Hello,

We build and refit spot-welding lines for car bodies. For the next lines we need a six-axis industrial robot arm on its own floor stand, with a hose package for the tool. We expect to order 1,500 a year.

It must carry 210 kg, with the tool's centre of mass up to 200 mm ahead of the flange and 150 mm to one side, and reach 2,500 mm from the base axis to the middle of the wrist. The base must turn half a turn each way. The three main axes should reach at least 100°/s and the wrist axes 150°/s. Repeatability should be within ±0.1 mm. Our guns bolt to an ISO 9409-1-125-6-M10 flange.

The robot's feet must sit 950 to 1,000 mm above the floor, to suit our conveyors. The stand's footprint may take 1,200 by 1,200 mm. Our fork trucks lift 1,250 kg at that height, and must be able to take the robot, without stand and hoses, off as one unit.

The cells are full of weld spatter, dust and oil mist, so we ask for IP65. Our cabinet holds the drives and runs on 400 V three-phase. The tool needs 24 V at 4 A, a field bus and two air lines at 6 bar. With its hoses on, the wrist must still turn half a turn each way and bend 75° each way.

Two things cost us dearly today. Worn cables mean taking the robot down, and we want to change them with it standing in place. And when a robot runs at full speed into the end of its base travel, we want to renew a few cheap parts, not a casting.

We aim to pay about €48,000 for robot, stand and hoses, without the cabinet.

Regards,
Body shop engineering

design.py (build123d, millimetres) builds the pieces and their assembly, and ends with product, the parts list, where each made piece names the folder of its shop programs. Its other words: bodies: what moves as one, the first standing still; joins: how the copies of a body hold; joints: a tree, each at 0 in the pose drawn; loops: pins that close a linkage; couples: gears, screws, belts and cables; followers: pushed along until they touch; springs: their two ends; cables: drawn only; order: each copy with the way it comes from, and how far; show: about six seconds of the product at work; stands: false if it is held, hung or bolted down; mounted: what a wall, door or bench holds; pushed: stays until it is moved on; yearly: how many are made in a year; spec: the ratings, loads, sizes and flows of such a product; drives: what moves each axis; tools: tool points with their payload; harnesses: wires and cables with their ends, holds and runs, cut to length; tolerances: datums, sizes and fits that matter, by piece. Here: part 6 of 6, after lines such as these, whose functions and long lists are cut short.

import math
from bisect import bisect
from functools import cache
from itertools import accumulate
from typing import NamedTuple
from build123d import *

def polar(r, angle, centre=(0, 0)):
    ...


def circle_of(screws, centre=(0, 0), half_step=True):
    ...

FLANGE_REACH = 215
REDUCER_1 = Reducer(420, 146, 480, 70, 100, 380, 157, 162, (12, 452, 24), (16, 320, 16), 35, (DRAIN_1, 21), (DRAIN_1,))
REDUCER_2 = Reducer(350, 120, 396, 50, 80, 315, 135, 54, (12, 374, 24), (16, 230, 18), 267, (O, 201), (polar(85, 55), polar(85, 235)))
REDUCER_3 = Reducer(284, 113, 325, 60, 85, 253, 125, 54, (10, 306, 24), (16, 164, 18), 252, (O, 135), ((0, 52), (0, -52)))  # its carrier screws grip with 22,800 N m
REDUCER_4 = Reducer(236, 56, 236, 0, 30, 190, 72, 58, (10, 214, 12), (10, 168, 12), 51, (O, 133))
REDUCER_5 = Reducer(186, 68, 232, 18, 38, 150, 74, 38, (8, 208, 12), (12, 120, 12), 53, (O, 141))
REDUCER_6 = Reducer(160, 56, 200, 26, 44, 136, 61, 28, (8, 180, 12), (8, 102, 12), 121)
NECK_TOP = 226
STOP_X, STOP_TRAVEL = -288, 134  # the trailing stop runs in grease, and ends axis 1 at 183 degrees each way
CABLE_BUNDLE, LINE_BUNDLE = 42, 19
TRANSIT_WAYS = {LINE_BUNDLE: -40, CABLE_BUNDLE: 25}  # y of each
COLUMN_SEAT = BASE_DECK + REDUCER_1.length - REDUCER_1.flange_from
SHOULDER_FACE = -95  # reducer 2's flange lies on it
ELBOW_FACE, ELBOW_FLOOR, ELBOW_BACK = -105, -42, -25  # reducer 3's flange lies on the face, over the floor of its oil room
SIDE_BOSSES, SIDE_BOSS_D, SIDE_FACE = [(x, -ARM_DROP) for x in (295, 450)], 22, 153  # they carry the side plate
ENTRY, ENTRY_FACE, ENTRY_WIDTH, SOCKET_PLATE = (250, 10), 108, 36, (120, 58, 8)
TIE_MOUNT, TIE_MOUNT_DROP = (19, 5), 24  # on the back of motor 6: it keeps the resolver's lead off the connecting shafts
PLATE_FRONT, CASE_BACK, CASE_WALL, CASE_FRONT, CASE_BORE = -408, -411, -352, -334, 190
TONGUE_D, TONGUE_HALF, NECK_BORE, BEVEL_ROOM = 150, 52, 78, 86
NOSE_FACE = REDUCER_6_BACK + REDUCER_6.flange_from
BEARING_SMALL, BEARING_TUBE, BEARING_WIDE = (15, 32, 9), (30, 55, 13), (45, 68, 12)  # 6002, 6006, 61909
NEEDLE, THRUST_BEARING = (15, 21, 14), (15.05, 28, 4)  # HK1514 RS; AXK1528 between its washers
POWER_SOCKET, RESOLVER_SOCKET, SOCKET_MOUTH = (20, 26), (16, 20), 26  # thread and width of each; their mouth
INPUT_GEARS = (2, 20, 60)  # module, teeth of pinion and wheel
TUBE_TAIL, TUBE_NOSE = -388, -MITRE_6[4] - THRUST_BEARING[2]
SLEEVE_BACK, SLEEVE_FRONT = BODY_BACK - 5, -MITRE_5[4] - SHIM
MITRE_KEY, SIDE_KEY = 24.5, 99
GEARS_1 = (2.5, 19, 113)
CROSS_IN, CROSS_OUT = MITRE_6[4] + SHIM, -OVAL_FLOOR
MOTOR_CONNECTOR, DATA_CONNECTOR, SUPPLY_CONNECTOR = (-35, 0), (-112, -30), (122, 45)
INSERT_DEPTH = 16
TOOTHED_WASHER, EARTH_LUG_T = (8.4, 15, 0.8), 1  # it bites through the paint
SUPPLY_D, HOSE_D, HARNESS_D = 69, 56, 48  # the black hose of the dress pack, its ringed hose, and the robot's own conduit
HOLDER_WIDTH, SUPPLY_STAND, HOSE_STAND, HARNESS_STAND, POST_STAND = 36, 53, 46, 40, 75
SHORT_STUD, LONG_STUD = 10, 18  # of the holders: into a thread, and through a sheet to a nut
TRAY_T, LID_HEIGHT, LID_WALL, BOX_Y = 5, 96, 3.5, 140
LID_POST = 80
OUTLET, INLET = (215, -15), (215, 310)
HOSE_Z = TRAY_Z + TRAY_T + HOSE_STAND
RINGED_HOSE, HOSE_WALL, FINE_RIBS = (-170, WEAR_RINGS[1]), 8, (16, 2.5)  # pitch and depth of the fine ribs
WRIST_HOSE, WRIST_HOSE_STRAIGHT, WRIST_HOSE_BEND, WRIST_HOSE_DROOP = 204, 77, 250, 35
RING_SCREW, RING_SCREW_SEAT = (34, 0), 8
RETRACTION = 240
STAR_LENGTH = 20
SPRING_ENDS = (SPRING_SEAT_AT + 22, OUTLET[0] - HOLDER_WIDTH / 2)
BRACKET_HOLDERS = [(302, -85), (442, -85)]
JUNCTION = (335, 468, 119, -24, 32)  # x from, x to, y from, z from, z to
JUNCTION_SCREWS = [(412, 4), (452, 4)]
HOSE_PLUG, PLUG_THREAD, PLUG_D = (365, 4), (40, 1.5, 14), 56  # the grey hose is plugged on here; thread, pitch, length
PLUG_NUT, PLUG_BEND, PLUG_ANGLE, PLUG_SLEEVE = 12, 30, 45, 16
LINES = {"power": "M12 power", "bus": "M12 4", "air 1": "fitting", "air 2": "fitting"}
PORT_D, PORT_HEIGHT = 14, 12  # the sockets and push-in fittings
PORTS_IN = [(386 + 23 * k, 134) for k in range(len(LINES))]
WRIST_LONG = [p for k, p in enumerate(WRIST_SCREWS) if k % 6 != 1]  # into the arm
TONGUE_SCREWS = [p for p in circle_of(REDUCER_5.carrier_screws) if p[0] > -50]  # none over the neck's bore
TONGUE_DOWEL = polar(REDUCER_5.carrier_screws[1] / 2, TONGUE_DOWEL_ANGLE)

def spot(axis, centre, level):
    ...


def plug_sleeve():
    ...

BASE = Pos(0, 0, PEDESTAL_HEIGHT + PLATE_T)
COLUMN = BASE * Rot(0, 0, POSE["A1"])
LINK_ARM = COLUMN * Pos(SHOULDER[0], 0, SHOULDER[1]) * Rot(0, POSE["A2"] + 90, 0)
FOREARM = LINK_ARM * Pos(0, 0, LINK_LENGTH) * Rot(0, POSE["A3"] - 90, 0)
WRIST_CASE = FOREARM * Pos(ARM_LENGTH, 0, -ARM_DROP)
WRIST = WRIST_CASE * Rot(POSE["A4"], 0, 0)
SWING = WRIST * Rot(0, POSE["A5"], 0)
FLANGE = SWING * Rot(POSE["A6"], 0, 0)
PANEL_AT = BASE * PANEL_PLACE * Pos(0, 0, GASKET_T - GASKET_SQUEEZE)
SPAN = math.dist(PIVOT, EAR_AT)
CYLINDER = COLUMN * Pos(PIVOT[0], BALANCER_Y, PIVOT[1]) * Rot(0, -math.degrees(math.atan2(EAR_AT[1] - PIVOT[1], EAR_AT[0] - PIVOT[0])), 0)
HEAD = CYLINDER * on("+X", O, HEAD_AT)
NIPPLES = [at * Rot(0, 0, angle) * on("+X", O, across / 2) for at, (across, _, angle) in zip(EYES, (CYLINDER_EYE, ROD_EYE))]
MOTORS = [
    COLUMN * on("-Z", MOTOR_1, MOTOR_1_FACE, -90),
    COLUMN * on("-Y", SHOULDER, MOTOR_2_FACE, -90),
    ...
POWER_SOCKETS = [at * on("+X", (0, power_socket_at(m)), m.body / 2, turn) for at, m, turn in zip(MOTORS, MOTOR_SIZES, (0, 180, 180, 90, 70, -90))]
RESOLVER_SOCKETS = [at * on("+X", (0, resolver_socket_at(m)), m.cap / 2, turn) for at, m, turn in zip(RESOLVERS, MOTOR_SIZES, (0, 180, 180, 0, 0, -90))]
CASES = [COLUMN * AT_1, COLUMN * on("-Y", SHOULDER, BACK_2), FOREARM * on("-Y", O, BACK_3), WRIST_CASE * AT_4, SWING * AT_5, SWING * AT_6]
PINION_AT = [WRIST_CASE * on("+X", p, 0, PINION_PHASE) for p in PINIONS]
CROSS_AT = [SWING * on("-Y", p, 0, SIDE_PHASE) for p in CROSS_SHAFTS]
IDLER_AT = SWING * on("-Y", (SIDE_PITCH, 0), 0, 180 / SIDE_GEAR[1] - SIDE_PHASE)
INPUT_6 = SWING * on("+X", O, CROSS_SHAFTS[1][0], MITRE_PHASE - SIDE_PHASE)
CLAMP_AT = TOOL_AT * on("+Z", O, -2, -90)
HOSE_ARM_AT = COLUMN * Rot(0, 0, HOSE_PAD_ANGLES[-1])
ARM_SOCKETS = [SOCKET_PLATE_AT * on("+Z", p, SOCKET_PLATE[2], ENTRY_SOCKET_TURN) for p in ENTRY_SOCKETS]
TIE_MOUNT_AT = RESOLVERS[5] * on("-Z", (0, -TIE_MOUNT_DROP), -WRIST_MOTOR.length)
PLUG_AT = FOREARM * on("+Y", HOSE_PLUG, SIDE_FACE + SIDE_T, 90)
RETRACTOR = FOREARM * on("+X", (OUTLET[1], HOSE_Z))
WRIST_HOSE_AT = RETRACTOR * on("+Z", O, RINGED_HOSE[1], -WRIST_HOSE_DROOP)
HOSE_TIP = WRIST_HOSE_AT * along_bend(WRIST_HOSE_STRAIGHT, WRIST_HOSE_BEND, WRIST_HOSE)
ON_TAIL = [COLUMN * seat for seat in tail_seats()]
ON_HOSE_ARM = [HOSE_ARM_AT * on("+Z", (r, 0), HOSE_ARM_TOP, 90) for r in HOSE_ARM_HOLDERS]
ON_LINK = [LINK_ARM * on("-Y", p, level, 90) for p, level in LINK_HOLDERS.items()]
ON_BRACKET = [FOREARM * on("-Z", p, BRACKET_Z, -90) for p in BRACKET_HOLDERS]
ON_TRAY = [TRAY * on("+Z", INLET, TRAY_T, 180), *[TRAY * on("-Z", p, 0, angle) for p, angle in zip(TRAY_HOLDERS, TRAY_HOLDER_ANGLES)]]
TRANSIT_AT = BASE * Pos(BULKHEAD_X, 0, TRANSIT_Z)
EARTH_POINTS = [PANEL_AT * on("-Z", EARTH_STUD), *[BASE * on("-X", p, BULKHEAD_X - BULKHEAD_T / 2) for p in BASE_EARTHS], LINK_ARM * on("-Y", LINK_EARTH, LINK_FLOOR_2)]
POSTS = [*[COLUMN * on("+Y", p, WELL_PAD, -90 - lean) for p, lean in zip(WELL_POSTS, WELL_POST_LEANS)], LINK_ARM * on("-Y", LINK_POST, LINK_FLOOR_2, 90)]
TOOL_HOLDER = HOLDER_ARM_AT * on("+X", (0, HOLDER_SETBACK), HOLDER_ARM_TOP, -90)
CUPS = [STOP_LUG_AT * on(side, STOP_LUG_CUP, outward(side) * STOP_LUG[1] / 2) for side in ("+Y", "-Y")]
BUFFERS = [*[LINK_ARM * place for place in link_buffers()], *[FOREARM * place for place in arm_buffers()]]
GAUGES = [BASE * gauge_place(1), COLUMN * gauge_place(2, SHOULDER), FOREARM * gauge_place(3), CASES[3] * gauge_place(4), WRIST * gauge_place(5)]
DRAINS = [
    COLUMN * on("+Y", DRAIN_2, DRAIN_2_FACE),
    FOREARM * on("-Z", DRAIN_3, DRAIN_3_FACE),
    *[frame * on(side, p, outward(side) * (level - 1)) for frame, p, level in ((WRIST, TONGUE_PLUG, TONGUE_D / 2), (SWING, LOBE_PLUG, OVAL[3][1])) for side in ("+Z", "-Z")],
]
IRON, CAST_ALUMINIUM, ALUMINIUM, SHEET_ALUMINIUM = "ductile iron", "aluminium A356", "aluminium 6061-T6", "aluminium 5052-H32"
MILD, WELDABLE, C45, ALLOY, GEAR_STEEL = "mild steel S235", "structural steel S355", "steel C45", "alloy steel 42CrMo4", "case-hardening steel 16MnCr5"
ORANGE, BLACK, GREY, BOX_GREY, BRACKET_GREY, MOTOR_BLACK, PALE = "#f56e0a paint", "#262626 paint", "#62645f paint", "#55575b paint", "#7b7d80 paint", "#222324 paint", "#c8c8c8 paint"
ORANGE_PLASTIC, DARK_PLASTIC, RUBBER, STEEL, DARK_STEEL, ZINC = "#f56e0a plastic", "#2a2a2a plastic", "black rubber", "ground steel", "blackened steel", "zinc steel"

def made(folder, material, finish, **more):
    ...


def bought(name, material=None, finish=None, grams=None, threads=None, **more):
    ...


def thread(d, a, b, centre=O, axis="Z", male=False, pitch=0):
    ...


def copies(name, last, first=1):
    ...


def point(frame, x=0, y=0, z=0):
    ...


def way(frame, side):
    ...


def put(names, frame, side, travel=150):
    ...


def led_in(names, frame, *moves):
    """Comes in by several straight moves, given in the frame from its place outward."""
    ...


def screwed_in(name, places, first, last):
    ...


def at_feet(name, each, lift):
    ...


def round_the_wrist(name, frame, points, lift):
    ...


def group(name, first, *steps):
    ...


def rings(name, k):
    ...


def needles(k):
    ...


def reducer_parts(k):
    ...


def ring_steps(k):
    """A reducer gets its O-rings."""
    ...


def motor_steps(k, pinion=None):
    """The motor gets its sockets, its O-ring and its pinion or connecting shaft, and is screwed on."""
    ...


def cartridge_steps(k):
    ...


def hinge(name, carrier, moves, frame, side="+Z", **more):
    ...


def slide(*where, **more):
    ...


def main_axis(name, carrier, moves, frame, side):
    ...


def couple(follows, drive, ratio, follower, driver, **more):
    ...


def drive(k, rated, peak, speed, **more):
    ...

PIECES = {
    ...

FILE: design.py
    "Bracket holder": bought("hinged conduit clamp 69 on a long M10 stud", "PA6-GF30", DARK_PLASTIC, 175, [thread(10, 0, -LONG_STUD, male=True)]),
    "Harness trumpet": bought("hinged conduit clamp 48 with trumpet, on a long M10 stud", "PA6-GF30", "#9a9c9e plastic", 160, [thread(10, 0, -LONG_STUD, male=True)]),
    "Hose trumpet": bought("hinged conduit clamp 69 with trumpet, on a long M10 stud", "PA6-GF30", DARK_PLASTIC, 250, [thread(10, 0, -LONG_STUD, male=True)]),
    "Flange holder": bought("hinged conduit clamp 56 on a long M10 stud", "PA6-GF30", DARK_PLASTIC, 145, [thread(10, 0, -LONG_STUD, male=True)]),
    "Holder nut": bought("ISO7040 M10", finish=ZINC),
    "Harness post": bought("hinged conduit clamp 48 on a long M10 post", "PA6-GF30", DARK_PLASTIC, 150, [thread(10, 0, -SHORT_STUD, male=True)]),
    "Hose post": bought("hinged conduit clamp 69 on a long M10 post", "PA6-GF30", DARK_PLASTIC, 200, [thread(10, 0, -SHORT_STUD, male=True)]),
    "Tie mount": bought("cable tie mount 19 x 19 for bonding, heat stabilised", "PA6", DARK_PLASTIC, 1),
    "Socket gasket": made("socket_gasket", "rubber NBR", RUBBER),
    "Socket plate": made("socket_plate", ALUMINIUM, ORANGE),
    "Socket plate screw": bought("ISO4762 M5x20"),
    "Hose bracket": made("hose_bracket", SHEET_ALUMINIUM, BRACKET_GREY),
    "Bracket screw": bought("ISO4762 M8x16"),
    "Side plate": made("side_plate", SHEET_ALUMINIUM, BRACKET_GREY),
    "Side rail": made("side_rail", SHEET_ALUMINIUM, "aluminium"),
    "Side screw": bought("ISO4762 M8x25"),
    "Junction box": bought("dress pack disconnect box for power, signals and air", "aluminium", "aluminium", 550,
                           [*[thread(6, SIDE_FACE, SIDE_FACE - 14, p, "Y") for p in JUNCTION_SCREWS], thread(PLUG_THREAD[0], SIDE_FACE, SIDE_FACE - PLUG_THREAD[2], HOSE_PLUG, "Y", pitch=PLUG_THREAD[1])]),
    "Junction screw": bought("ISO7380 M6x12", finish=ZINC),
    "Hose plug": bought("hybrid plug M40x1.5 with an M23 insert and two air ways, on a 45 degree swivel elbow for conduit 48", "PA6-GF30", DARK_PLASTIC, 160, [thread(PLUG_THREAD[0], 0, -PLUG_THREAD[2], male=True, pitch=PLUG_THREAD[1])]),
    "Tray": made("tray", SHEET_ALUMINIUM, BOX_GREY),
    "Tray screw": bought("ISO4762 M8x16"),
    "Outlet guide": bought("hinged sliding guide with collar for conduit 56, on a long M10 stud", "PA6-GF30", DARK_PLASTIC, 235, [thread(10, 0, -LONG_STUD, male=True)]),
    "Ringed hose": bought("corrugated conduit 56, polyamide", "PA12", "#dcdee0 plastic", 420),
    "Wrist hose": bought("corrugated conduit 56, polyamide, fine ribs", "PA12", "#dcdee0 plastic", 130),
    "Cable star": bought("coupler for conduits 48 and 56, with a cable star for four lines", "PA6", DARK_PLASTIC, 45),
    "Hose end": bought("end piece for conduit 56, with M12 L and M12 D sockets and two air couplings", "PA6-GF30", "#dcdee0 plastic", 210),
    "Wear ring": bought("slit protector ring for conduit 56", "PA6", DARK_PLASTIC, 110, [thread(4, -1, -14, RING_SCREW, "Y")]),
    "Wear ring screw": bought("ISO4762 M4x20"),
    "Retractor spring": made("retractor_spring", "spring steel", DARK_STEEL),
    "Lid": made("lid", "ABS", "#55575b plastic"),
    "Lid post": bought("hexagon spacer 10 x 80, tapped M6, with thread-forming stud 4", "steel", ZINC, 50, [thread(6, 0, 14), thread(4, LID_POST, LID_POST + 11, male=True, pitch=-1.8)]),
    "Lid screw": bought("ISO4762 M6x12"),
    "Stop post": bought("hexagon spacer 10 x 70, tapped M6", "steel", ZINC, 42, [thread(6, 0, 14)]),
    "Stop post screw": bought("ISO4762 M6x12"),
    "Clamp ring": made("clamp_ring", ALUMINIUM, BLACK),
    "Clamp screw": bought("ISO4762 M6x30"),
    "Holder arm": made("holder_arm", WELDABLE, BLACK),
    "Holder arm screw": bought("ISO4762 M6x20"),
}
BODIES = {
    "base": ["Floor plate-1", "Pedestal shell-1", "Pedestal shell-2", "Top plate-1", *copies("Anchor", 12), *copies("Foot plate", 4),
        *copies("Foot plate screw", 12), "Locating pin-1", "Sword pin-1", "Base-1", *copies("Foot washer", 8), *copies("Foot bolt", 8), "Cable tube-1",
        "Tube O-ring-1", "Stop keeper-1", *copies("Keeper screw", 12), "Stop hood-1", *copies("Hood screw", 4), "Connector panel-1",
        *copies("Panel screw", 14), "Motor connector-1", "Data connector-1", "Supply connector-1", *copies("Connector screw", 6), "Earth bolt-1",
        "Earth nut-1", "Earth nut-2", "Earth washer-1", "Earth washer-2", *copies("Toothed washer", 3), *copies("Earth screw", 2),
        *copies("Standoff", 6), "Converter board-1", *copies("Board screw", 6),
        "Reducer 1 carrier-1", "Carrier O-ring 1-1", *copies("Base screw", 16), "Taper plug-1", "Cable transit-1", "Panel gasket-1", "Gauge cartridge-1",
        "Bottom sheet-1", *copies("Bottom screw", 4)],
    "trailing stop": ["Trailing stop-1"],
    "column": ["Column-1", "Reducer 1 case-1", "Reducer 1 bearing-1", "Reducer 1 bearing-2", "Reducer 1 seal-1", "Case O-ring 1-1", "Reducer 2 case-1",
        "Reducer 2 bearing-1", "Reducer 2 bearing-2", "Reducer 2 seal-1", "Case O-ring 2-1", "Main stator-1", "Main stator-2", "Main brake-1", "Main brake-2",
        "Main resolver-1", "Main resolver-2", "Main motor O-ring-1", "Main motor O-ring-2", "Power socket-1", "Power socket-2",
        "Resolver socket-1", "Resolver socket-2", *copies("Main motor screw", 8), *copies("Column screw", 24), "Tube seal-1",
        *copies("Shoulder case screw", 24), "Taper plug-2", "Taper plug-5", "Stop lug-1", *copies("Stop lug screw", 6), "Gauge cartridge-2", "Pivot pin-1", "Retainer-1",
        *copies("Crush cup", 2), *copies("Cup screw", 2), *copies("Cup pad", 2),
        "Retainer screw-1", "Hose arm-1", *copies("Hose arm screw", 2), *copies("Hose arm nut", 2), "Tray holder-1", "Bracket holder-1", *copies("Holder nut", 8, 7),
        "Harness holder-1", "Harness post-1", *copies("Hose post", 3)],
    "link arm": ["Link arm-1", "Reducer 2 carrier-1", "Carrier O-ring 2-1", "Reducer 3 carrier-1", "Carrier O-ring 3-1", *copies("Shoulder screw", 18),
        *copies("Elbow screw", 18), *copies("Oil plug", 4), "Shoulder cover-1", "Elbow cover-1", *copies("Cover washer", 4), *copies("Cover screw", 4),
        "Rod pin-1", "Rod pin screw-1", "Rod pin screw-2", *copies("Hose holder", 2), "Harness holder-2", "Harness post-2", "Stop buffer-1", "Stop buffer-2",
        "Toothed washer-4", "Earth screw-3"],
    "arm": ["Arm-1", "Reducer 3 case-1", "Reducer 3 bearing-1", "Reducer 3 bearing-2", "Reducer 3 seal-1", "Case O-ring 3-1", "Reducer 4 case-1",
        "Reducer 4 bearing-1", "Reducer 4 bearing-2", "Reducer 4 seal-1", "Case O-ring 4-1", "Main stator-3", "Main brake-3", "Main resolver-3",
        "Main motor O-ring-3", *copies("Wrist stator", 3), *copies("Wrist brake", 3), *copies("Wrist resolver", 3), *copies("Wrist motor O-ring", 3),
        *copies("Power socket", 7, 3), *copies("Resolver socket", 7, 3), *copies("Main motor screw", 12, 9), *copies("Wrist motor screw", 12),
        *copies("Elbow case screw", 24), "Elbow seal-1", "Taper plug-3", "Taper plug-4", "Taper plug-6", "Gauge cartridge-3", "Gauge cartridge-4", "Stop buffer-3", "Stop buffer-4",
        "Motor plate-1", "Case dowel-1", "Gear case-1", "Gear case O-ring-1", "Pinion seal-1", "Pinion seal-2", *copies("Wrist screw", 10),
        "Gear case screw-1", "Gear case screw-2", "Pinion bearing outer ring-1", "Pinion bearing outer ring-2", "Pinion bearing balls-1",
        "Nose bearing outer ring-1", "Nose bearing outer ring-2", "Wide bearing outer ring-1", *copies("Tray holder", 4, 2), "Harness trumpet-1", "Hose trumpet-1",
        *copies("Holder nut", 6), "Tie mount-1", "Socket gasket-1", "Socket plate-1", *copies("Socket plate screw", 4), "Side plate-1", "Side rail-1", *copies("Side screw", 2),
        "Hose bracket-1", "Bracket screw-1", "Bracket screw-2", "Junction box-1", *copies("Junction screw", 2), "Hose plug-1",
        "Tray-1", *copies("Tray screw", 4), "Outlet guide-1", "Retractor spring-1", "Lid-1", *copies("Lid post", 3), *copies("Lid screw", 3), "Stop post-1",
        "Stop post screw-1"],
    "wrist": ["Wrist body-1", "Reducer 4 carrier-1", "Carrier O-ring 4-1", "Reducer 5 carrier-1", "Carrier O-ring 5-1", "Lobe bearing inner ring-1",
        "Bearing sleeve-1", "Sleeve seal-1", "Cross seal-1", "Tube bearing outer ring-1", "Tube bearing outer ring-2", *copies("Wrist body screw", 12), "Tongue dowel-1",
        *copies("Tongue screw", len(TONGUE_SCREWS)), "Cartridge-1", "Cross bearing outer ring-1", "Cross bearing outer ring-2", "Wrist buffer-1", "Wrist buffer-2",
        "Taper plug-7", "Taper plug-8", "Gauge cartridge-5"],
    "swing": ["Swing housing-1", "Reducer 5 case-1", "Reducer 5 bearing-1", "Reducer 5 bearing-2", "Reducer 5 seal-1", "Case O-ring 5-1", "Case O-ring 5-2",
        "Reducer 6 case-1", "Reducer 6 bearing-1", "Reducer 6 bearing-2", "Reducer 6 seal-1", "Case O-ring 6-1", "Lobe bearing outer ring-1", "Round cover-1",
        *copies("Round cover washer", 12), *copies("Round cover screw", 12), "Cartridge-2", "Cross bearing outer ring-3", "Cross bearing outer ring-4", "Lobe seal-1", "Idler pin-1",
        "Oval cover-1", "Oval cover O-ring-1", *copies("Oval cover screw", 8),
        *copies("Nose screw", 12), "Taper plug-9", "Taper plug-10"],
    "input 1": ["Reducer 1 input-1", "Centre gear-1", *copies("Centre gear screw", 8)],
    "rotor 2": ["Reducer 2 input-1", "Main rotor-2", "Input shaft 2-1", "Pinion screw-2", "Pinion screw washer-2"],
    "rotor 3": ["Reducer 3 input-1", "Main rotor-3", "Input shaft 3-1", "Pinion screw-3", "Pinion screw washer-3"],
    "input 4": ["Reducer 4 input-1", "Gear 4-1", *copies("Gear 4 screw", 6)],
    "input 5": ["Reducer 5 input-1", "Large mitre gear-2", "Large shim-2"],
    "flange": ["Reducer 6 carrier-1", "Tool flange-1", *copies("Flange screw", 12), "Flange holder-1", "Holder nut-9", "Hose end-1", "Clamp ring-1", "Clamp screw-1",
        "Holder arm-1", *copies("Holder arm screw", 2)],
    "input 6": ["Reducer 6 input-1", "Small mitre gear-4", "Small shim-3", "Key-4"],
    "rotor 1": ["Main rotor-1", "Pinion 1-1", "Pinion screw-1", "Pinion screw washer-1"],
    "rotor 4": ["Wrist rotor-1", "Shaft tube-1", "Shaft hub-1", "Shaft hub-2", "Hub screw-1", "Pinion 4-1", "Pinion bearing inner ring-1", "Nose bearing inner ring-1"],
    "rotor 5": ["Wrist rotor-2", "Shaft tube-2", "Shaft hub-3", "Shaft hub-4", "Hub screw-2", "Pinion 5-1", "Pinion bearing inner ring-2", "Nose bearing inner ring-2"],
    "rotor 6": ["Wrist rotor-3", "Centre shaft-1", "Thrust washer-1", "Thrust bearing-1", "Small mitre gear-1", "Key-1", "Small circlip-3"],
    "cylinder": ["Filling coupling-1", "Burst plug-1", "Cylinder eye-1", "Eye bearing-1", "Eye seal-1", "Eye seal-2", "Barrel end-1", "Barrel-1", "Barrel O-ring-1", "Cylinder head-1",
        "Rod seal-1", "Rod wiper-1", "Guide bush-1", *copies("Head screw", 6), "Accumulator-1", "Accumulator-2", "Pressure gauge-1", "Grease nipple-1",
        "Barrel nut-1", "Breather-1", "Back-up ring-1", *copies("Accumulator washer", 2), *copies("Port washer", 2), "Gauge washer-1"],
    "rod": ["Rod eye-1", "Eye bearing-2", "Eye seal-3", "Eye seal-4", "Grease nipple-2", "Piston rod-1", "Piston-1", "Piston O-ring-1", "Piston seal-1"],
    "tube shaft": ["Gear 5-1", "Wide bearing inner ring-1", "Tube shaft-1", "Tube bearing inner ring-1", "Tube bearing inner ring-2",
        "Large circlip-1", "Large circlip-2", "Needle bearing cup-1", "Large mitre gear-1", "Large shim-1"],
    "cage 5": ["Pinion bearing balls-2"],
    "idler": ["Needle bearing cup-2", "Needle bearing cage-2", "Idler-1"],
    "cage 6": ["Needle bearing cage-1"],
    "cross shaft 1": ["Small mitre gear-2", "Small shim-1", "Key-2", "Long key-1", "Cross shaft-1", "Cross bearing inner ring-1", "Cross bearing inner ring-2", "Small circlip-1", "Side gear-1",
        "Small circlip-4"],
    "cross shaft 2": ["Small mitre gear-3", "Small shim-2", "Key-3", "Long key-2", "Cross shaft-2", "Cross bearing inner ring-3", "Cross bearing inner ring-4", "Small circlip-2", "Side gear-2",
        "Small circlip-5"],
    "retractor": ["Ringed hose-1", "Wrist hose-1", "Cable star-1", *copies("Wear ring", 3), *copies("Wear ring screw", 3)],
}
WELDED = [
    *[(shell, plate) for shell in copies("Pedestal shell", 2) for plate in ("Floor plate-1", "Top plate-1")], ("Pedestal shell-1", "Pedestal shell-2"),
    *[(f"Shaft hub-{k}", f"Shaft tube-{(k + 1) // 2}") for k in (1, 2, 3, 4)],
]
BEARING_SEATS = [  # bearing, copy, shaft, and the housing unless the outer ring floats in it
    ("Pinion bearing", 1, "Pinion 4-1", "Motor plate-1"), ("Pinion bearing", 2, "Pinion 5-1", "Motor plate-1"),
    ("Nose bearing", 1, "Pinion 4-1"), ("Nose bearing", 2, "Pinion 5-1"),
    ("Wide bearing", 1, "Gear 5-1", "Motor plate-1"), ("Lobe bearing", 1, "Cartridge-1", "Swing housing-1"),
    *[("Tube bearing", k, "Tube shaft-1", "Bearing sleeve-1") for k in (1, 2)],
    *[("Cross bearing", k, f"Cross shaft-{(k + 1) // 2}", f"Cartridge-{(k + 1) // 2}") for k in (1, 2, 3, 4)],
]
PRESSED = [  # seals and dowels are oversize as sold, and drawn at their nominal size
    *[pair for name, k, *seats in BEARING_SEATS for pair in zip(rings(name, k), seats)],
    ("Bearing sleeve-1", "Wrist body-1"), ("Sleeve seal-1", "Bearing sleeve-1"), ("Cross seal-1", "Cartridge-1"), ("Case dowel-1", "Motor plate-1"),
    ("Locating pin-1", "Foot plate-1"), ("Sword pin-1", "Foot plate-3"), ("Tube seal-1", "Column-1"), ("Elbow seal-1", "Arm-1"), ("Pivot pin-1", "Column-1"),
    ("Eye bearing-1", "Cylinder eye-1"), ("Eye bearing-2", "Rod eye-1"), *zip(copies("Eye seal", 4), 2 * ["Cylinder eye-1"] + 2 * ["Rod eye-1"]), *zip(copies("Cup pad", 2), copies("Crush cup", 2)),
    ("Guide bush-1", "Cylinder head-1"),
    ("Rod wiper-1", "Cylinder head-1"), ("Pinion seal-1", "Motor plate-1"), ("Pinion seal-2", "Motor plate-1"), ("Lobe seal-1", "Swing housing-1"),
    ("Needle bearing cup-1", "Tube shaft-1"), ("Needle bearing cup-2", "Idler-1"), ("Tongue dowel-1", "Reducer 5 carrier-1"),
    ("Cartridge-1", "Wrist body-1"), ("Cartridge-2", "Swing housing-1"), ("Idler pin-1", "Swing housing-1"), ("Cable transit-1", "Base-1"),
    ("Cable star-1", "Ringed hose-1"),
]
CLIPPED = [*[(clip, "Tube shaft-1") for clip in copies("Large circlip", 2)], *zip(copies("Small circlip", 2) + copies("Small circlip", 5, 4), 2 * copies("Cross shaft", 2))]
BONDED = [  # mitre and side gears are splined or keyed, and retaining compound takes up their play
    ("Panel gasket-1", "Base-1"), ("Socket gasket-1", "Arm-1"), ("Tie mount-1", "Wrist resolver-3"), ("Side gear-1", "Cross shaft-1"), ("Side gear-2", "Cross shaft-2"),
    ("Large mitre gear-1", "Tube shaft-1"), ("Large mitre gear-2", "Reducer 5 input-1"), ("Small mitre gear-1", "Centre shaft-1"),
    ("Small mitre gear-2", "Cross shaft-1"), ("Small mitre gear-3", "Cross shaft-2"), ("Small mitre gear-4", "Reducer 6 input-1"),
]
ORDER = [
    {"put": ["Floor plate-1"]},
    put("Pedestal shell-1", BASE, "+Z"), put("Pedestal shell-2", BASE, "+Z", 950), put("Top plate-1", BASE, "+Z"), *at_feet("Anchor", 3, 120),
    group("front foot", "Foot plate-1", put("Locating pin-1", BASE, "+Z")), group("rear foot", "Foot plate-3", put("Sword pin-1", BASE, "+Z")),
    group("column", "Column-1", put("Tube seal-1", BASE, "-Z", 200), put("Taper plug-2", BASE, "+Z", 400)),
    group("gear unit 1", reducer_parts(1), *ring_steps(1), put("Centre gear-1", BASE, "+Z"), put(copies("Centre gear screw", 8), BASE, "+Z"), put("@column", BASE, "+Z", 200), put(copies("Column screw", 24), BASE, "-Z"),
          put("Stop lug-1", BASE, "-Z"), put(copies("Stop lug screw", 6), BASE, "-Z"),
          *[put(f"{name}-{k}", at, "+Z", 100) for name in ("Crush cup", "Cup screw", "Cup pad") for k, at in enumerate(CUPS, 1)]),
    group("turret", "Base-1", put("Taper plug-1", BASE, "+X"), put("Panel gasket-1", PANEL_AT, "+Z"),
          put("Cable tube-1", BASE, "+Z"), put("Tube O-ring-1", BASE, "+Z", 260),
          put("Trailing stop-1", BASE, "+Z"), put("Stop keeper-1", BASE, "+Z"), put(copies("Keeper screw", 12), BASE, "+Z"), put("@gear unit 1", BASE, "+Z", 300), put(copies("Base screw", 16), BASE, "-Z", 260),
          put("Stop hood-1", BASE, "-X", 300), put(copies("Hood screw", 4), BASE, "+Z", 30), put("Bottom sheet-1", BASE, "-Z"), put(copies("Bottom screw", 4), BASE, "-Z", 30),
          # The base itself spaces the foot plates, which are screwed to the pedestal last
          put("@front foot", BASE, "-Z"), put("@rear foot", BASE, "-Z"), put(["Foot plate-2", "Foot plate-4"], BASE, "-Z"), *at_feet("Foot washer", 2, 30), *at_feet("Foot bolt", 2, 80)),
    put("@turret", BASE, "+Z"), *at_feet("Foot plate screw", 3, 80),
    put(["Harness post-1", "Hose post-1"], COLUMN, "+Y", 10), *motor_steps(1, "Pinion 1-1"),
    *[group(f"gear unit {k}", reducer_parts(k), *ring_steps(k)) for k in (2, 3)],
    put("@gear unit 2", COLUMN, "-Y"), put(copies("Shoulder case screw", 24), COLUMN, "-Y"), *motor_steps(2, "Input shaft 2-1"),
    put("Pivot pin-1", COLUMN, "-Y"),
    group("hose arm", "Hose arm-1", put(["Tray holder-1", "Bracket holder-1"], BASE, "+Z"), put(copies("Holder nut", 8, 7), BASE, "-Z", 30)),
    put("@hose arm", HOSE_ARM_AT, "+X"), put(copies("Hose arm screw", 2), BASE, "-Z", 45), put(copies("Hose arm nut", 2), BASE, "+Z", 30),
    *[put(name, at, "+Z", 30) for name, at in zip(("Hose post-2", "Hose post-3", "Harness holder-1"), ON_TAIL)],
    put("Link arm-1", COLUMN, "-Y"), put(copies("Shoulder screw", 18) + copies("Oil plug", 4) + ["Harness post-2", *copies("Hose holder", 2), "Harness holder-2"], COLUMN, "-Y", 220),
    group("arm", "Arm-1", put("Elbow seal-1", FOREARM, "-Y"), put("@gear unit 3", FOREARM, "-Y"), put(copies("Elbow case screw", 24), FOREARM, "-Y"),
          *screwed_in("Stop buffer", BUFFERS, 3, 4)),
    put("@arm", FOREARM, "+Y"), put(copies("Elbow screw", 18), FOREARM, "-Y", 200), *motor_steps(3, "Input shaft 3-1"),
    group("gear unit 4", reducer_parts(4), *ring_steps(4), put("Gear case-1", WRIST, "-X"),
          put("Gear 4-1", WRIST, "-X"), put(copies("Gear 4 screw", 6), WRIST, "-X"), put("Gear case O-ring-1", WRIST, "-X")),
    group("centre shaft", "Centre shaft-1", put("Thrust washer-1", WRIST, "+X", 400)),
    group("drive shafts", "Bearing sleeve-1", put(rings("Tube bearing", 2), WRIST, "+X"), put("Tube shaft-1", WRIST, "-X", 300), put("Sleeve seal-1", WRIST, "-X", 160), put(rings("Tube bearing", 1), WRIST, "-X"),
          put("Large circlip-2", WRIST, "-X"), put("Large circlip-1", WRIST, "-X"), put(needles(1), WRIST, "+X"), put("@centre shaft", WRIST, "-X", 400),
          put("Large shim-1", WRIST, "+X"), put("Large mitre gear-1", WRIST, "+X"), put("Thrust bearing-1", WRIST, "+X"), led_in(["Key-1"], WRIST, (0, 4, 0), (40, 0, 0)),
          put("Small mitre gear-1", WRIST, "+X"), put("Small circlip-3", WRIST, "+X")),
    group("wrist body", "Wrist body-1", put("@drive shafts", WRIST, "-X", 300)),
    *[group(f"pinion {k + 3}", f"Pinion {k + 3}-1", put(rings("Pinion bearing", k), WRIST, "-X"), put(rings("Nose bearing", k), WRIST, "+X")) for k in (1, 2)],
    group("gear unit 5", reducer_parts(5), put("Tongue dowel-1", WRIST, "-Y"), *ring_steps(5), put("Large shim-2", WRIST, "-Y"), put("Large mitre gear-2", WRIST, "-Y")),
    group("gear unit 6", reducer_parts(6), *ring_steps(6), put("Small shim-3", SWING, "-X"), led_in(["Key-4"], INPUT_6, (4, 0, 0), (0, 0, -40)), put("Small mitre gear-4", SWING, "-X")),
    group("swing housing", "Swing housing-1", put("Idler pin-1", WRIST, "-Y")),
    group("idler", "Idler-1", put(needles(2), SWING, "-Y")), group("oval cover", "Oval cover-1", put("Oval cover O-ring-1", SWING, "+Y")),
    cartridge_steps(1)[0], cartridge_steps(2)[0], motor_steps(6)[0],

    group("wrist", "Motor plate-1", put(copies("Pinion seal", 2), WRIST, "+X"), put(rings("Wide bearing", 1), WRIST, "+X"), put("Case dowel-1", WRIST, "+X"),
          put("@pinion 4", WRIST, "+X"), put("@pinion 5", WRIST, "+X"), put("Gear 5-1", WRIST, "+X"),
          put("@gear unit 4", WRIST, "+X"), put(copies("Gear case screw", 2), WRIST, "+X"),
          put("@wrist body", WRIST, "+X", 200), *round_the_wrist("Wrist body screw", WRIST, circle_of(REDUCER_4.carrier_screws), 60), put("@swing housing", SWING, "+X", 250),
          put("@gear unit 5", WRIST, "+Y"), put(copies("Tongue screw", len(TONGUE_SCREWS)), WRIST, "+Y"), put("Round cover-1", WRIST, "+Y"),
          put(copies("Round cover washer", 12), WRIST, "+Y"), put(copies("Round cover screw", 12), WRIST, "+Y"),
          cartridge_steps(1)[1], cartridge_steps(2)[1], put("Lobe seal-1", WRIST, "-Y"), put(rings("Lobe bearing", 1), WRIST, "-Y"), put("@idler", WRIST, "-Y"), put(copies("Side gear", 2), WRIST, "-Y"),
          put(copies("Small circlip", 5, 4), WRIST, "-Y"), put("@oval cover", WRIST, "-Y"), put(copies("Oval cover screw", 8), WRIST, "-Y"),
          put("@gear unit 6", SWING, "+X"), put(copies("Nose screw", 12), SWING, "+X"), put("Tool flange-1", SWING, "+X"), put(copies("Flange screw", 12), SWING, "+X"), *motor_steps(6)[1:]),
    put("@wrist", WRIST, "+X", 300), *round_the_wrist("Wrist screw", WRIST_CASE, WRIST_LONG, 163), put("Taper plug-3", FOREARM, "+Y"), put("Taper plug-4", FOREARM, "-Z"),
    group("socket plate", "Socket plate-1", put("Power socket-7", FOREARM, "+Y"), put("Resolver socket-7", FOREARM, "+Y")),
    put("Socket gasket-1", FOREARM, "+Y"), put("@socket plate", FOREARM, "+Y"), put(copies("Socket plate screw", 4), FOREARM, "+Y"),
    put("Wrist buffer-1", WRIST, "+Z"), put("Wrist buffer-2", WRIST, "-Z"), *screwed_in("Stop buffer", BUFFERS, 1, 2), *screwed_in("Gauge cartridge", GAUGES, 1, 5),
    *[put(f"Taper plug-{k}", at, "+Z", 30) for k, at in enumerate(DRAINS, 5)],
    *[step for k in (1, 2) for step in (
        group(f"connecting shaft {k}", f"Shaft tube-{k}", put(f"Shaft hub-{2 * k - 1}", WRIST, "-X"), put(f"Shaft hub-{2 * k}", WRIST, "+X")),
        *motor_steps(k + 3))],
    group("head", "Cylinder head-1", put("Guide bush-1", HEAD, "+Z"), put("Rod seal-1", HEAD, "-Z"), put("Rod wiper-1", HEAD, "+Z"),
          put("Port washer-1", HEAD, "+Y"), put("Filling coupling-1", HEAD, "+Y"), put("Port washer-2", HEAD, "-Y"), put("Burst plug-1", HEAD, "-Y"), put("Gauge washer-1", HEAD, "+X"), put("Pressure gauge-1", HEAD, "+X")),
    group("piston", "Piston rod-1", put("Piston O-ring-1", HEAD, "-Z"), put("Piston-1", HEAD, "-Z"), put("Piston seal-1", HEAD, "-Z")),
    group("counterbalance", "Barrel-1", put("Barrel nut-1", HEAD, "-Z"), put("Barrel end-1", HEAD, "-Z"), put("Cylinder eye-1", HEAD, "-Z"), put("Breather-1", HEAD, "-Y"),
          put("Back-up ring-1", HEAD, "+Z"), put("Barrel O-ring-1", HEAD, "+Z"), put("@piston", HEAD, "+Z", 350), put("@head", HEAD, "+Z", 300), put(copies("Head screw", 6), HEAD, "+Z"),
          put(copies("Accumulator washer", 2), HEAD, "-Z", 40), put(copies("Accumulator", 2), HEAD, "-Z", 40), put("Rod eye-1", HEAD, "+Z"),
          put(copies("Eye bearing", 2), COLUMN, "-Y"), put(copies("Eye seal", 4)[::2], COLUMN, "-Y"), put(copies("Eye seal", 4)[1::2], COLUMN, "+Y"),
          *[put(f"Grease nipple-{k + 1}", at, "+Z", 40) for k, at in enumerate(NIPPLES)]),
    {**put("@counterbalance", COLUMN, "-Y", 300), "turn": {"at": point(CYLINDER), "axis": way(COLUMN, "-Y"), "angle": 20}}, put(["Retainer-1", "Rod pin-1"], COLUMN, "-Y"), put(["Retainer screw-1", *copies("Rod pin screw", 2)], COLUMN, "-Y"),
    group("bracket", "Hose bracket-1", put(["Harness trumpet-1", "Hose trumpet-1"], FOREARM, "-Z"), put(copies("Holder nut", 2), FOREARM, "+Z")),
    group("side plate", "Side plate-1", put("Junction box-1", FOREARM, "-Y"), put(copies("Junction screw", 2), FOREARM, "+Y")),
    group("tray", "Tray-1", put([*copies("Tray holder", 4, 3), "Stop post screw-1"], FOREARM, "-Z"), put(["Stop post-1", "Tray holder-2", "Outlet guide-1", *copies("Holder nut", 5, 4)], FOREARM, "+Z"),
          put(["Holder nut-3", "Holder nut-6"], FOREARM, "-Z")),
    put("@bracket", FOREARM, "+Z", 250), put(copies("Bracket screw", 2), FOREARM, "+Z"), put("@tray", FOREARM, "+Z"), put(copies("Tray screw", 4), FOREARM, "+Z"),
    put("@side plate", FOREARM, "+Y"), put("Side rail-1", FOREARM, "+Y"), put(copies("Side screw", 2), FOREARM, "+Y"), put("Hose plug-1", FOREARM, "+Y"),
    group("panel", "Connector panel-1", put(["Motor connector-1", "Data connector-1", "Supply connector-1"], PANEL_AT, "+Z"), put(copies("Connector screw", 6), PANEL_AT, "+Z"),
          put("Toothed washer-1", PANEL_AT, "-Z"), put("Earth bolt-1", PANEL_AT, "-Z"), *[put(name, PANEL_AT, "+Z") for name in ("Earth nut-1", *copies("Earth washer", 2), "Earth nut-2")],
          put(copies("Standoff", 6), PANEL_AT, "-Z"), put("Converter board-1", PANEL_AT, "-Z"), put(copies("Board screw", 6), PANEL_AT, "-Z")),
    group("retractor", "Ringed hose-1", put("Cable star-1", FOREARM, "-X"), put("Wear ring-1", FOREARM, "-X"), put("Wear ring screw-1", RETRACTOR, "+Y"), put("Retractor spring-1", FOREARM, "+X", 1000)),
    put("@retractor", FOREARM, "-X", 700), put("Wear ring-2", FOREARM, "+X", 500), put("Wear ring-3", FOREARM, "+X", 60), put("Wrist hose-1", FOREARM, "+X", 60), put(copies("Wear ring screw", 3, 2), RETRACTOR, "+Y"),
    put(copies("Toothed washer", 3, 2), BASE, "-X", 300), put(copies("Earth screw", 2), BASE, "-X", 300), put("Toothed washer-4", COLUMN, "-Y", 220), put("Earth screw-3", COLUMN, "-Y", 220),
    led_in(["Cable transit-1"], BASE, (-130, 0, 0), (0, 0, 40), (-250, 0, 0)), put("@panel", PANEL_AT, "+Z"), put(copies("Panel screw", 14), PANEL_AT, "+Z"),
    group("lid", "Lid-1", put(copies("Lid post", 3), FOREARM, "-Z")),
    put(["Shoulder cover-1", "Elbow cover-1"], COLUMN, "-Y"), put(copies("Cover washer", 4), COLUMN, "-Y"), put(copies("Cover screw", 4), COLUMN, "-Y"), put("@lid", FOREARM, "+Z"), put(copies("Lid screw", 3), FOREARM, "-Z", 30),
    group("clamp ring", "Holder arm-1", put("Clamp ring-1", FLANGE, "+X"), put(copies("Holder arm screw", 2), FLANGE, "-X"), put("Flange holder-1", TOOL_HOLDER, "+Z"), put("Holder nut-9", TOOL_HOLDER, "-Z", 30)),
    put("@clamp ring", FLANGE, "+X"), put("Clamp screw-1", CLAMP_AT, "+X"), put("Hose end-1", TOOL_HOLDER, "+X"),
]


# Supply and drivers stand in the controller's cabinet, and reach the robot at the connector panel:
#   400 V, three phases, from one servo amplifier a motor: 18 A (peak 54 A) for motors 1 to 3 and 9 A (peak 25 A) for motors 4 to 6,
#     by the motor connector and one screened cable a motor, with its earth, to the M23 socket. Each cable bears its motor's rated current;
#     their bundle bears all six at once at 0.79 of it, rms, which is more than a work cycle asks.
#   24 V, 1 A a brake, from the cabinet's safe brake outputs, on a pair in the same cable. The stop button takes both away, and the brakes close.
#   24 V, 0.15 A, by the data connector to J7 of the converter board, whose regulators give 15 V, 5 V and 3.3 V. The board excites each resolver
#     with 4 V and reads it and the winding sensor, by J1 to J6 and one screened cable a motor, to the M17 socket, and answers over RS-422.
#   24 V from the cabinet's back-up battery, on a pair and a fuse of its own in the same plugs. It keeps the board counting while the brakes stop the arm.
#   Earth: 16 mm2 from the cabinet to the stud on the panel and on to the base, 6 mm2 from there to the link arm, and a core in each motor cable
#     to column and arm. The bare soles, foot plates and seats bond the pedestal.
#   For the tool: 24 V 4 A, a field bus in a cable of its own and two air lines at 6 bar, by the supply connector and the dress pack to the hose end.
def held(copy, frame, stand):
    return {"by": copy, "at": point(frame, z=stand), "along": way(frame, "+X")}


def plug(socket, frame, kind, d, **more):
    return {"on": socket, "by": kind, "at": point(frame, SOCKET_MOUTH, 0, d / 2 + 4), "out": way(frame, "+X"), **more}


def insert(connector, centre, pins, amps):
    return {"on": "Connector panel-1", "drawn": connector, "by": f"heavy-duty {pins}", "at": point(PANEL_AT, *centre, -INSERT_DEPTH), "out": way(PANEL_AT, "-Z"), "amps": amps}


def motor_cable(k, start, first_pin=0):
    size, d, amps = (4, 13.5, 18) if k < 4 else (1.5, 10, 9)
    cores = [("U", "brown", amps), ("V", "black", amps), ("PE", "green-yellow", 0), ("BRAKE+", "red 0.75 mm2", 1), ("BRAKE-", "white 0.75 mm2", 1), ("W", "grey", amps)]
    return {"kind": f"4x{size} + 2x0.75 screened torsion robot cable 600 V", "d": d, "from": start, "to": f"motor {k}",
            "cores": [[net if net == "PE" else f"M{k} {net}", str(first_pin + pin), str(pin), colour, load] for pin, (net, colour, load) in enumerate(cores, 1)]}


def signal_cable(kind, d, start, end, nets, amps):
    colours = ("white", "brown", "green", "yellow", "grey", "pink", "blue", "red")
    return {"kind": kind, "d": d, "from": start, "to": end, "cores": [[net, str(pin), str(pin), colour, amps] for pin, (net, colour) in enumerate(zip(nets, colours), 1)]}


def resolver_nets(k):
    return f"EXC{k}", "GND", f"SIN{k}+", f"SIN{k}-", f"COS{k}+", f"COS{k}-", f"TEMP{k}", "GND"


def resolver_cable(k, start):
    return signal_cable("8x0.25 screened robot cable, twisted pairs", 7, start, f"resolver {k}", resolver_nets(k), 0.04)


def socket_back(socket, frame, kind):
    """A socket on the socket plate, as the end of its own lead."""
    return {"on": "Socket plate-1", "drawn": socket, "by": kind, "at": point(frame, z=-SOCKET_PLATE[2]), "out": way(frame, "-Z"), "fitted_in_place": True}


def through(frame, *points):
    return [point(frame, *p) for p in points]


def earth_lug(k, side):
    at = EARTH_POINTS[k - 1]
    return {"on": ["Earth bolt-1", *copies("Earth screw", 3)][k - 1], "by": "ring M8", "at": point(at, z=TOOTHED_WASHER[2]), "out": way(at, side), "row": way(at, "+Z")}


def tool_lines(end, hybrid=None):
    """To that end from the junction box: from its four ports, or from one hybrid plug."""
    cores = [("TOOL+", 1, "brown", 4), ("TOOL-", 3, "blue", 4), ("TD+", 1, "yellow", 0.02), ("RD+", 2, "white", 0.02), ("TD-", 3, "orange", 0.02), ("RD-", 4, "blue", 0.02)]
    cores = [[net, str(pin if hybrid else port_pin), str(pin), colour, amps] for pin, (net, port_pin, colour, amps) in enumerate(cores, 1)]
    return [{"kind": "2x1 robot cable", "d": 7, "from": hybrid or "power", "to": end, "cores": cores[:2]},
            {"kind": "4x0.34 screened robot cable, twisted pairs", "d": 6.5, "from": hybrid or "bus", "to": end, "cores": cores[2:]},
            *[{"kind": "PU hose 8x6", "d": 8, "from": hybrid or f"air {k}", "to": end} for k in (1, 2)]]


BOX_PORTS = {line: {"on": "Junction box-1", "by": kind, "at": point(FOREARM, *p, JUNCTION[4] + PORT_HEIGHT), "out": way(FOREARM, "+Z")} for (line, kind), p in zip(LINES.items(), PORTS_IN)}
TRANSIT_GRIPS = {bundle: held("Cable transit-1", TRANSIT_AT * Pos(0, y, 0), 0) | {"after": "Cable transit-1"} for bundle, y in TRANSIT_WAYS.items()}
AXES = range(1, 7)
DATA_NETS = ("+24V", "GND", "TX+", "TX-", "RX+", "RX-", "BATTERY", "GND")
MOTOR_PLUGS = {
    **{f"motor {k}": plug(f"Power socket-{k}", POWER_SOCKETS[k - 1], "M23 6", POWER_SOCKET[1], keyed="numbered sleeves") for k in AXES},
    **{f"resolver {k}": plug(f"Resolver socket-{k}", RESOLVER_SOCKETS[k - 1], "M17 8", RESOLVER_SOCKET[1], keyed="numbered sleeves") for k in AXES},
}
HARNESSES = [
    {
        "name": "Robot", "after": "Tray screw-1",
        "ends": {
            "motors": insert("Motor connector-1", MOTOR_CONNECTOR, 36, 25),
            **{f"board {k}": {"board": "Converter board-1", "ref": f"J{k}", "keyed": "numbered sleeves"} for k in AXES},
            **MOTOR_PLUGS,
            "motor 6": plug("Power socket-7", ARM_SOCKETS[0], "M23 6", POWER_SOCKET[1], keyed="numbered sleeves"),
            "resolver 6": plug("Resolver socket-7", ARM_SOCKETS[1], "M17 8", RESOLVER_SOCKET[1], keyed="numbered sleeves"),
            "base earth": earth_lug(3, "+Y"), "link earth": earth_lug(4, "+Y"),
        },
        "holds": {
            "base": TRANSIT_GRIPS[CABLE_BUNDLE], "well": held("Harness post-1", POSTS[0], POST_STAND),
            "rear": held("Harness holder-1", ON_TAIL[2], HARNESS_STAND), "right": held("Tray holder-1", ON_HOSE_ARM[0], HARNESS_STAND),
            "shoulder": held("Harness post-2", POSTS[2], POST_STAND), "link": held("Harness holder-2", ON_LINK[2], HARNESS_STAND),
            "elbow": held("Harness trumpet-1", ON_BRACKET[0], HARNESS_STAND),
            "tray": held("Tray holder-3", ON_TRAY[1], HARNESS_STAND), "tail": held("Tray holder-4", ON_TRAY[2], HARNESS_STAND),
        },
        "runs": [
            {"via": ["motors", 280, "base"], "cover": "ties"},
            *[[f"board {k}", 290, "base"] for k in AXES],
            # The slack turn in the base opens and closes as axis 1 turns; 182 degrees twist it by 104 a metre, where these cables bear 180
            {"via": ["base", 1750, *through(BASE, (-100, 85, 85), (50, 210, 47), (220, 160, 30), (270, -20, 30), (170, -190, 30), (10, -210, 30), (-60, -100, 70), (-25, -20, 190), (-18, -5, 320)), "well"], "cover": "braid"},
            ["well", 285, point(COLUMN, 0, 20, 580), point(COLUMN, -5, 85, 645), "motor 1"],
            ["well", 305, point(COLUMN, -5, 10, 600), point(COLUMN, -25, 65, 685), "resolver 1"],
            ["well", 410, point(COLUMN, 20, 25, 580), point(COLUMN, 130, 110, 595), "motor 2"],
            ["well", 465, point(COLUMN, 15, 20, 595), point(COLUMN, 130, 115, 620), point(COLUMN, 215, 180, 602), "resolver 2"],
            {"via": ["well", 690, *through(COLUMN, (-25, 25, 565), (-70, 90, 595), (-165, 103, 575), (-260, 90, 530), (-325, 35, 470), (-360, -40, 420)), "rear"], "cover": "braid"},
            {"via": ["rear", 432, *through(COLUMN, (-345, -230, 415), (-260, -325, 445)), "right",
                     745, point(COLUMN, 120, -360, 440), point(LINK_ARM, -10, -295, -160), "shoulder",
                     989, point(LINK_ARM, 0, -275, 500), point(LINK_ARM, 0, -300, 820), point(LINK_ARM, 0, -360, 920), "link",
                     860, point(LINK_ARM, 35, -405, 1164), point(FOREARM, 225, -300, 110), "elbow"], "cover": "conduit 36"},
            {"via": ["elbow", 268, point(FOREARM, 287, 65, 133), "tray"], "cover": "conduit 36"},
            ["elbow", 495, point(FOREARM, 300, 140, 110), point(FOREARM, 210, 230, 97), "motor 3"],
            ["elbow", 540, point(FOREARM, 305, 140, 95), point(FOREARM, 210, 265, 78), "resolver 3"],
            {"via": ["tray", 333, "tail"], "cover": "conduit 36"},
            ["tail", 225, point(FOREARM, -205, 110, 90), "motor 4"],
            ["tail", 355, point(FOREARM, -270, 115, 155), point(FOREARM, -385, 72, 160), "resolver 4"],
            ["tail", 345, point(FOREARM, -200, 132, 90), point(FOREARM, -215, 110, -20), "motor 5"],
            ["tail", 415, point(FOREARM, -270, 132, 110), point(FOREARM, -385, 100, 10), "resolver 5"],
            ["elbow", 275, *through(FOREARM, (335, 30, 125), (338, 100, 108)), "motor 6"],
            ["elbow", 265, *through(FOREARM, (345, 40, 112), (362, 100, 90)), "resolver 6"],
            ["base earth", 230, point(BASE, -310, 95, 95), point(BASE, -345, 55, 95), "base"],
            ["shoulder", 225, point(LINK_ARM, 18, -258, 135), point(LINK_ARM, 26, -228, 85), "link earth"],
        ],
        "wires": [["PE", "base earth.1", "link earth.1", "6 mm2 green-yellow flex"]],
        "cables": [*[motor_cable(k, "motors", 6 * k - 6) for k in AXES], *[resolver_cable(k, f"board {k}") for k in AXES]],
    },
    {
        # These leads are plugged on motor 6 on the bench, and stay inside the arm. As the wrist goes in, their contacts are drawn out through the arm's slot,
        # and clipped into the sockets on the socket plate
        "name": "Wrist", "after": "Wrist motor screw-12",
        "ends": {"power": socket_back("Power socket-7", ARM_SOCKETS[0], "M23 6"), "signal": socket_back("Resolver socket-7", ARM_SOCKETS[1], "M17 8"),
                 "motor 6": MOTOR_PLUGS["motor 6"], "resolver 6": MOTOR_PLUGS["resolver 6"]},
        "holds": {"tie": {"tie": "Tie mount-1", "at": point(TIE_MOUNT_AT, z=TIE_MOUNT[1] + 3.5), "along": way(TIE_MOUNT_AT, "+X")}},
        "runs": [["power", 285, *through(FOREARM, (205, 40, -5), (185, -20, -30), (225, -68, -41)), "motor 6"],
                 ["signal", 190, *through(FOREARM, (282, 68, 5), (315, 45, -45)), "tie",
                  285, *through(FOREARM, (285, -40, -65), (225, -15, -60), (212, 35, -48)), "resolver 6"]],
        "cables": [motor_cable(6, "power"), resolver_cable(6, "signal")],
    },
    {
        "name": "Earth strap", "after": "Earth screw-1",
        "ends": {"stud": earth_lug(1, "+Y"), "base": earth_lug(2, "+Y")},
        "runs": [["stud", 290, "base"]],
        "wires": [["PE", "stud.1", "base.1", "16 mm2 green-yellow flex"]],
    },
    {
        "name": "Data", "after": "Board screw-1",
        "ends": {"data": insert("Data connector-1", DATA_CONNECTOR, 8, 10) | {"keyed": "a hood of its own size"}, "board": {"board": "Converter board-1", "ref": "J7"}},
        "runs": [["data", 280, point(PANEL_AT, -90, -15, -70), point(PANEL_AT, -40, 70, -80), point(PANEL_AT, 15, 72, -68), "board"]],
        "cables": [signal_cable("8x0.25 screened cable, twisted pairs", 7, "data", "board", DATA_NETS, 0.15)],
    },
    {
        "name": "Dress pack", "after": "Side screw-1",
        "ends": {"supply": insert("Supply connector-1", SUPPLY_CONNECTOR, 8, 10), **BOX_PORTS},
        "holds": {
            "base": TRANSIT_GRIPS[LINE_BUNDLE], "well": held("Hose post-1", POSTS[1], POST_STAND),
            "left": held("Hose post-2", ON_TAIL[0], POST_STAND), "rear": held("Hose post-3", ON_TAIL[1], POST_STAND), "right": held("Bracket holder-1", ON_HOSE_ARM[1], SUPPLY_STAND),
            "shoulder": held("Hose holder-1", ON_LINK[0], SUPPLY_STAND), "link": held("Hose holder-2", ON_LINK[1], SUPPLY_STAND),
            "elbow": held("Hose trumpet-1", ON_BRACKET[1], SUPPLY_STAND),
        },
        "runs": [
            {"via": ["supply", 295, "base"], "cover": "ties"},
            {"via": ["base", 1160, *through(BASE, (-150, -25, 90), (-40, 45, 45), (80, 85, 20), (150, 10, 45), (60, -20, 150), (28, 0, 260), (28, 10, 400)), point(COLUMN, 40, -5, 520), "well"], "cover": "braid"},
            {"via": ["well", 548, *through(COLUMN, (10, 25, 715), (-45, 85, 756), (-173, 180, 700)), "left",
                     540, *through(COLUMN, (-454, 174, 520), (-522, 29, 485)), "rear",
                     535, *through(COLUMN, (-445, -305, 478), (-320, -408, 482)), "right",
                     795, *through(COLUMN, (40, -485, 475), (210, -460, 490)), point(LINK_ARM, -10, -415, -60), "shoulder", 611, "link",
                     1169, point(LINK_ARM, 35, -470, 1030), point(FOREARM, 160, -475, 5), point(FOREARM, 380, -320, 95), "elbow"], "cover": "conduit 52"},
            *[["elbow", length, point(FOREARM, (x + BRACKET_HOLDERS[1][0]) / 2, 60, 135), line] for line, (x, _), length in zip(LINES, PORTS_IN, (265, 260, 270, 270))],
        ],
        "cables": tool_lines("supply"),
    },
    {
        "name": "Retractor", "after": "Wear ring screw-3",
        "ends": {"plug": {"on": "Junction box-1", "drawn": "Hose plug-1", "by": "M23 8", "at": point(PLUG_AT * plug_sleeve(), z=PLUG_SLEEVE), "out": way(PLUG_AT * plug_sleeve(), "+Z"), "fitted_in_place": True},
                 "wrist": {"by": "open", "body": "retractor", "at": point(HOSE_TIP), "out": way(HOSE_TIP, "-Z")}},
        "holds": {"inlet": held("Tray holder-2", ON_TRAY[0], HARNESS_STAND),
                  "star": {"by": "Cable star-1", "at": point(RETRACTOR, z=RINGED_HOSE[0] - STAR_LENGTH / 2), "along": way(RETRACTOR, "+Z")}},
        "runs": [
            {"via": ["plug", 560, *through(FOREARM, (372, 262, -55), (395, 325, -8), (412, 322, 80), (385, 312, 170), (310, 310, 218)), "inlet",
                     920, point(FOREARM, -170, 308, HOSE_Z), point(FOREARM, -335, BOX_Y, HOSE_Z), "star"], "cover": "grey conduit 36"},
            {"via": ["star", 1190, point(WRIST_HOSE_AT, z=WRIST_HOSE_STRAIGHT), "wrist"], "cover": "braid"},
        ],
        "cables": tool_lines("wrist", "plug"),
    },
]
# RANGES are the bare wrist's; with the dress pack on, the controller's limits are set for the job. The hose bends from the outlet guide on and pulls out to 1,105,
# of which half a turn of the straight wrist, each way from the top, takes 1,040. Axis 5 then stays within 85 degrees, short of where the holder meets the wrist's neck.
FREE_HOSE = [{"d": HOSE_D - 1, "finish": "#dcdee0 plastic", "through": [["retractor", point(HOSE_TIP), way(HOSE_TIP, "+Z")], ["flange", point(TOOL_HOLDER, -HOLDER_WIDTH / 2, 0, HOSE_STAND), way(TOOL_HOLDER, "+X")]]}]

product = {
    "name": "Six-axis industrial robot arm, 210 kg, on its pedestal",
    "yearly": 1500,
    "pieces": PIECES,
    "bodies": BODIES,
    "joins": [*[[a, b, "weld"] for a, b in WELDED], *[[a, b, "press"] for a, b in PRESSED], *[[a, b, "snap"] for a, b in CLIPPED], *[[a, b, "glue"] for a, b in BONDED],
              ["Clamp ring-1", "Tool flange-1", "clamp"], ["Hose end-1", "Flange holder-1", "clamp"], *[[ring, "Ringed hose-1", "clamp"] for ring in copies("Wear ring", 3)],
              ["Wear ring-3", "Wrist hose-1", "clamp"]],
    "joints": [
        main_axis("A1", "base", "column", COLUMN * Pos(0, 0, COLUMN_SEAT), "+Z"),
        main_axis("A2", "column", "link arm", LINK_ARM * Pos(0, SHOULDER_FACE, 0), "+Y"),
        main_axis("A3", "link arm", "arm", FOREARM * Pos(0, ELBOW_FACE, 0), "+Y"),
        main_axis("A4", "arm", "wrist", WRIST * Pos(CASE_FRONT + 28, 0, 0), "+X"),
        main_axis("A5", "wrist", "swing", SWING, "+Y"),
        main_axis("A6", "swing", "flange", FLANGE * Pos(NOSE_FACE, 0, 0), "+X"),
        slide("trailing stop", "base", "trailing stop", BASE * Pos(STOP_X, 0, NECK_TOP), "+Y", range=[-STOP_TRAVEL, STOP_TRAVEL]),
        hinge("input 1", "column", "input 1", CASES[0]),
        hinge("input 4", "arm", "input 4", CASES[3]),
        hinge("input 5", "wrist", "input 5", CASES[4], "-Z"),
        hinge("input 6", "swing", "input 6", CASES[5]),
        *[hinge(f"rotor {k + 1}", "column" if k < 2 else "arm", f"rotor {k + 1}", motor) for k, motor in enumerate(MOTORS[:4])],
        hinge("tube shaft", "wrist", "tube shaft", WRIST * Pos(SLEEVE_FRONT, 0, 0), "-X"),
        hinge("cross shaft 2", "swing", "cross shaft 2", CROSS_AT[1] * Pos(0, 0, TONGUE_HALF)),
        hinge("idler", "swing", "idler", IDLER_AT * Pos(0, 0, SIDE_KEY)),
        hinge("cross shaft 1", "swing", "cross shaft 1", CROSS_AT[0] * Pos(0, 0, CROSS_OUT - BEARING_SMALL[2] / 2)),
        # The wrist is coupled: motor 5 also turns with axis 4, motor 6 with axes 4 and 5.
        hinge("rotor 5 with A4", "arm", "cage 5", PINION_AT[1] * Pos(0, 0, PLATE_FRONT)),
        hinge("rotor 5", "cage 5", "rotor 5", PINION_AT[1] * Pos(0, 0, PLATE_FRONT)),
        hinge("rotor 6 with A5", "wrist", "cage 6", WRIST * Pos(TUBE_NOSE - NEEDLE[2] / 2, 0, 0), "-X"),
        hinge("rotor 6", "cage 6", "rotor 6", WRIST * Pos(TUBE_NOSE - NEEDLE[2] / 2, 0, 0), "-X"),
        hinge("cylinder", "column", "cylinder", CYLINDER, "+Y"),
        slide("rod", "cylinder", "rod", HEAD),
        slide("retractor", "arm", "retractor", RETRACTOR * Pos(0, 0, OUTLET[0]), range=[0, RETRACTION]),
    ],
    "loops": [{"between": ["rod", "link arm"], "at": point(CYLINDER, SPAN), "axis": way(COLUMN, "+Y")}],
    "couples": [
        *[couple(shaft, f"A{k}", reducer.ratio, f"Reducer {k} input-1", f"Reducer {k} {'case' if k == 5 else 'carrier'}-1", unit=True)
          for k, shaft, reducer in ((1, "input 1", REDUCER_1), (2, "rotor 2", REDUCER_2), (3, "rotor 3", REDUCER_3), (4, "input 4", REDUCER_4), (5, "input 5", REDUCER_5), (6, "input 6", REDUCER_6))],
        couple("rotor 1", "input 1", -GEARS_1[2] / GEARS_1[1], "Pinion 1-1", "Centre gear-1"),
        couple("rotor 4", "input 4", -INPUT_GEARS[2] / INPUT_GEARS[1], "Pinion 4-1", "Gear 4-1"),
        couple("tube shaft", "input 5", -1, "Large mitre gear-1", "Large mitre gear-2"),
        couple("rotor 5", "tube shaft", INPUT_GEARS[2] / INPUT_GEARS[1], "Pinion 5-1", "Gear 5-1"),
        couple("rotor 5 with A4", "A4", -INPUT_GEARS[2] / INPUT_GEARS[1], "Pinion 5-1", "Gear 5-1"),
        couple("cross shaft 2", "input 6", -1, "Small mitre gear-3", "Small mitre gear-4"),
        couple("idler", "cross shaft 2", -1, "Idler-1", "Side gear-2"),
        couple("cross shaft 1", "idler", -1, "Side gear-1", "Idler-1"),
        couple("rotor 6", "cross shaft 1", -1, "Small mitre gear-1", "Small mitre gear-2"),
        couple("rotor 6 with A5", "A5", 1, "Small mitre gear-1", "Small mitre gear-2"),
    ],
    "followers": [{"joint": "trailing stop", "between": ["Trailing stop-1", *copies("Cup pad", 2)], "pushed": True}],
    "springs": [{"copy": "Retractor spring-1", "from": ["retractor", point(RETRACTOR, z=SPRING_ENDS[0])], "to": ["arm", point(RETRACTOR, z=SPRING_ENDS[1])]}],
    "drives": [  # motor torque x ratio x 0.8, or what the reducer bears
        # With the arm level and the payload's centre 240 beyond the flange, axis 3 bears 4,050 N m.
        # Both windings give 1.22 N m/A and 74 V a 1,000 rpm: 380 V at axis 2's 5,120 rpm, with some field weakening, and under 350 V on the others.
        drive(1, 3600, 9700, 120), drive(2, 4690, 13800, 115), drive(3, 4430, 12200, 112),
        drive(4, 1340, 3500, 179), drive(5, 1340, 3500, 172, **{"with": "A4"}), drive(6, 720, 1900, 220, **{"with": "A5"}),
    ],
    "tools": [{"on": "Tool flange-1", "at": point(FLANGE, FLANGE_REACH), "payload_kg": 210}],
    "tolerances": {"Wrist body": {  # the dowel's hole is reamed in the set-up that bores the pilot
        "datums": [list(spot("Y", polar(TONGUE_D / 2 - 4, 0), TONGUE_HALF)), list(spot("Y", polar(BEVEL_ROOM / 2, 0), TONGUE_HALF - 3))],
        "features": [{"at": list(spot("Y", TONGUE_DOWEL, TONGUE_HALF - 3)), "size": "H7", "position": 0.04}]}},
    "harnesses": HARNESSES,
    "cables": FREE_HOSE,
    "order": ORDER,
    "show": [
        {"move": {"A1": -35, "A2": 18, "A3": 8, "A4": -50, "A5": -15, "A6": 45}, "seconds": 1.5},
        {"move": {"A1": -75, "A2": 35, "A3": -20, "A4": -80, "A5": 10, "A6": 85}, "seconds": 1.3},
        {"move": {"A1": -20, "A2": -35, "A3": 35, "A4": -20, "A5": -70, "A6": 15}, "seconds": 1.9},
        {"move": {"A1": 0, "A2": 0, "A3": 0, "A4": 0, "A5": 0, "A6": 0}, "seconds": 1.3},
    ],
    "stands": False,
    "mounted": ["Floor plate-1", *copies("Anchor", 12)],
    "spec": {
        "grams": 1080000 + 590000 + 20000,  # the robot; pedestal and dress pack are estimates
        "volts": 400,
        "ip": 65,
        "mates": [["Tool flange-1", "PCD 125"]],
        "loads": [{"on": "Tool flange-1", "newtons": 2060, "way": [0, 0, -1]}, {"in": "Barrel-1", "bar": 295}],
    },
}
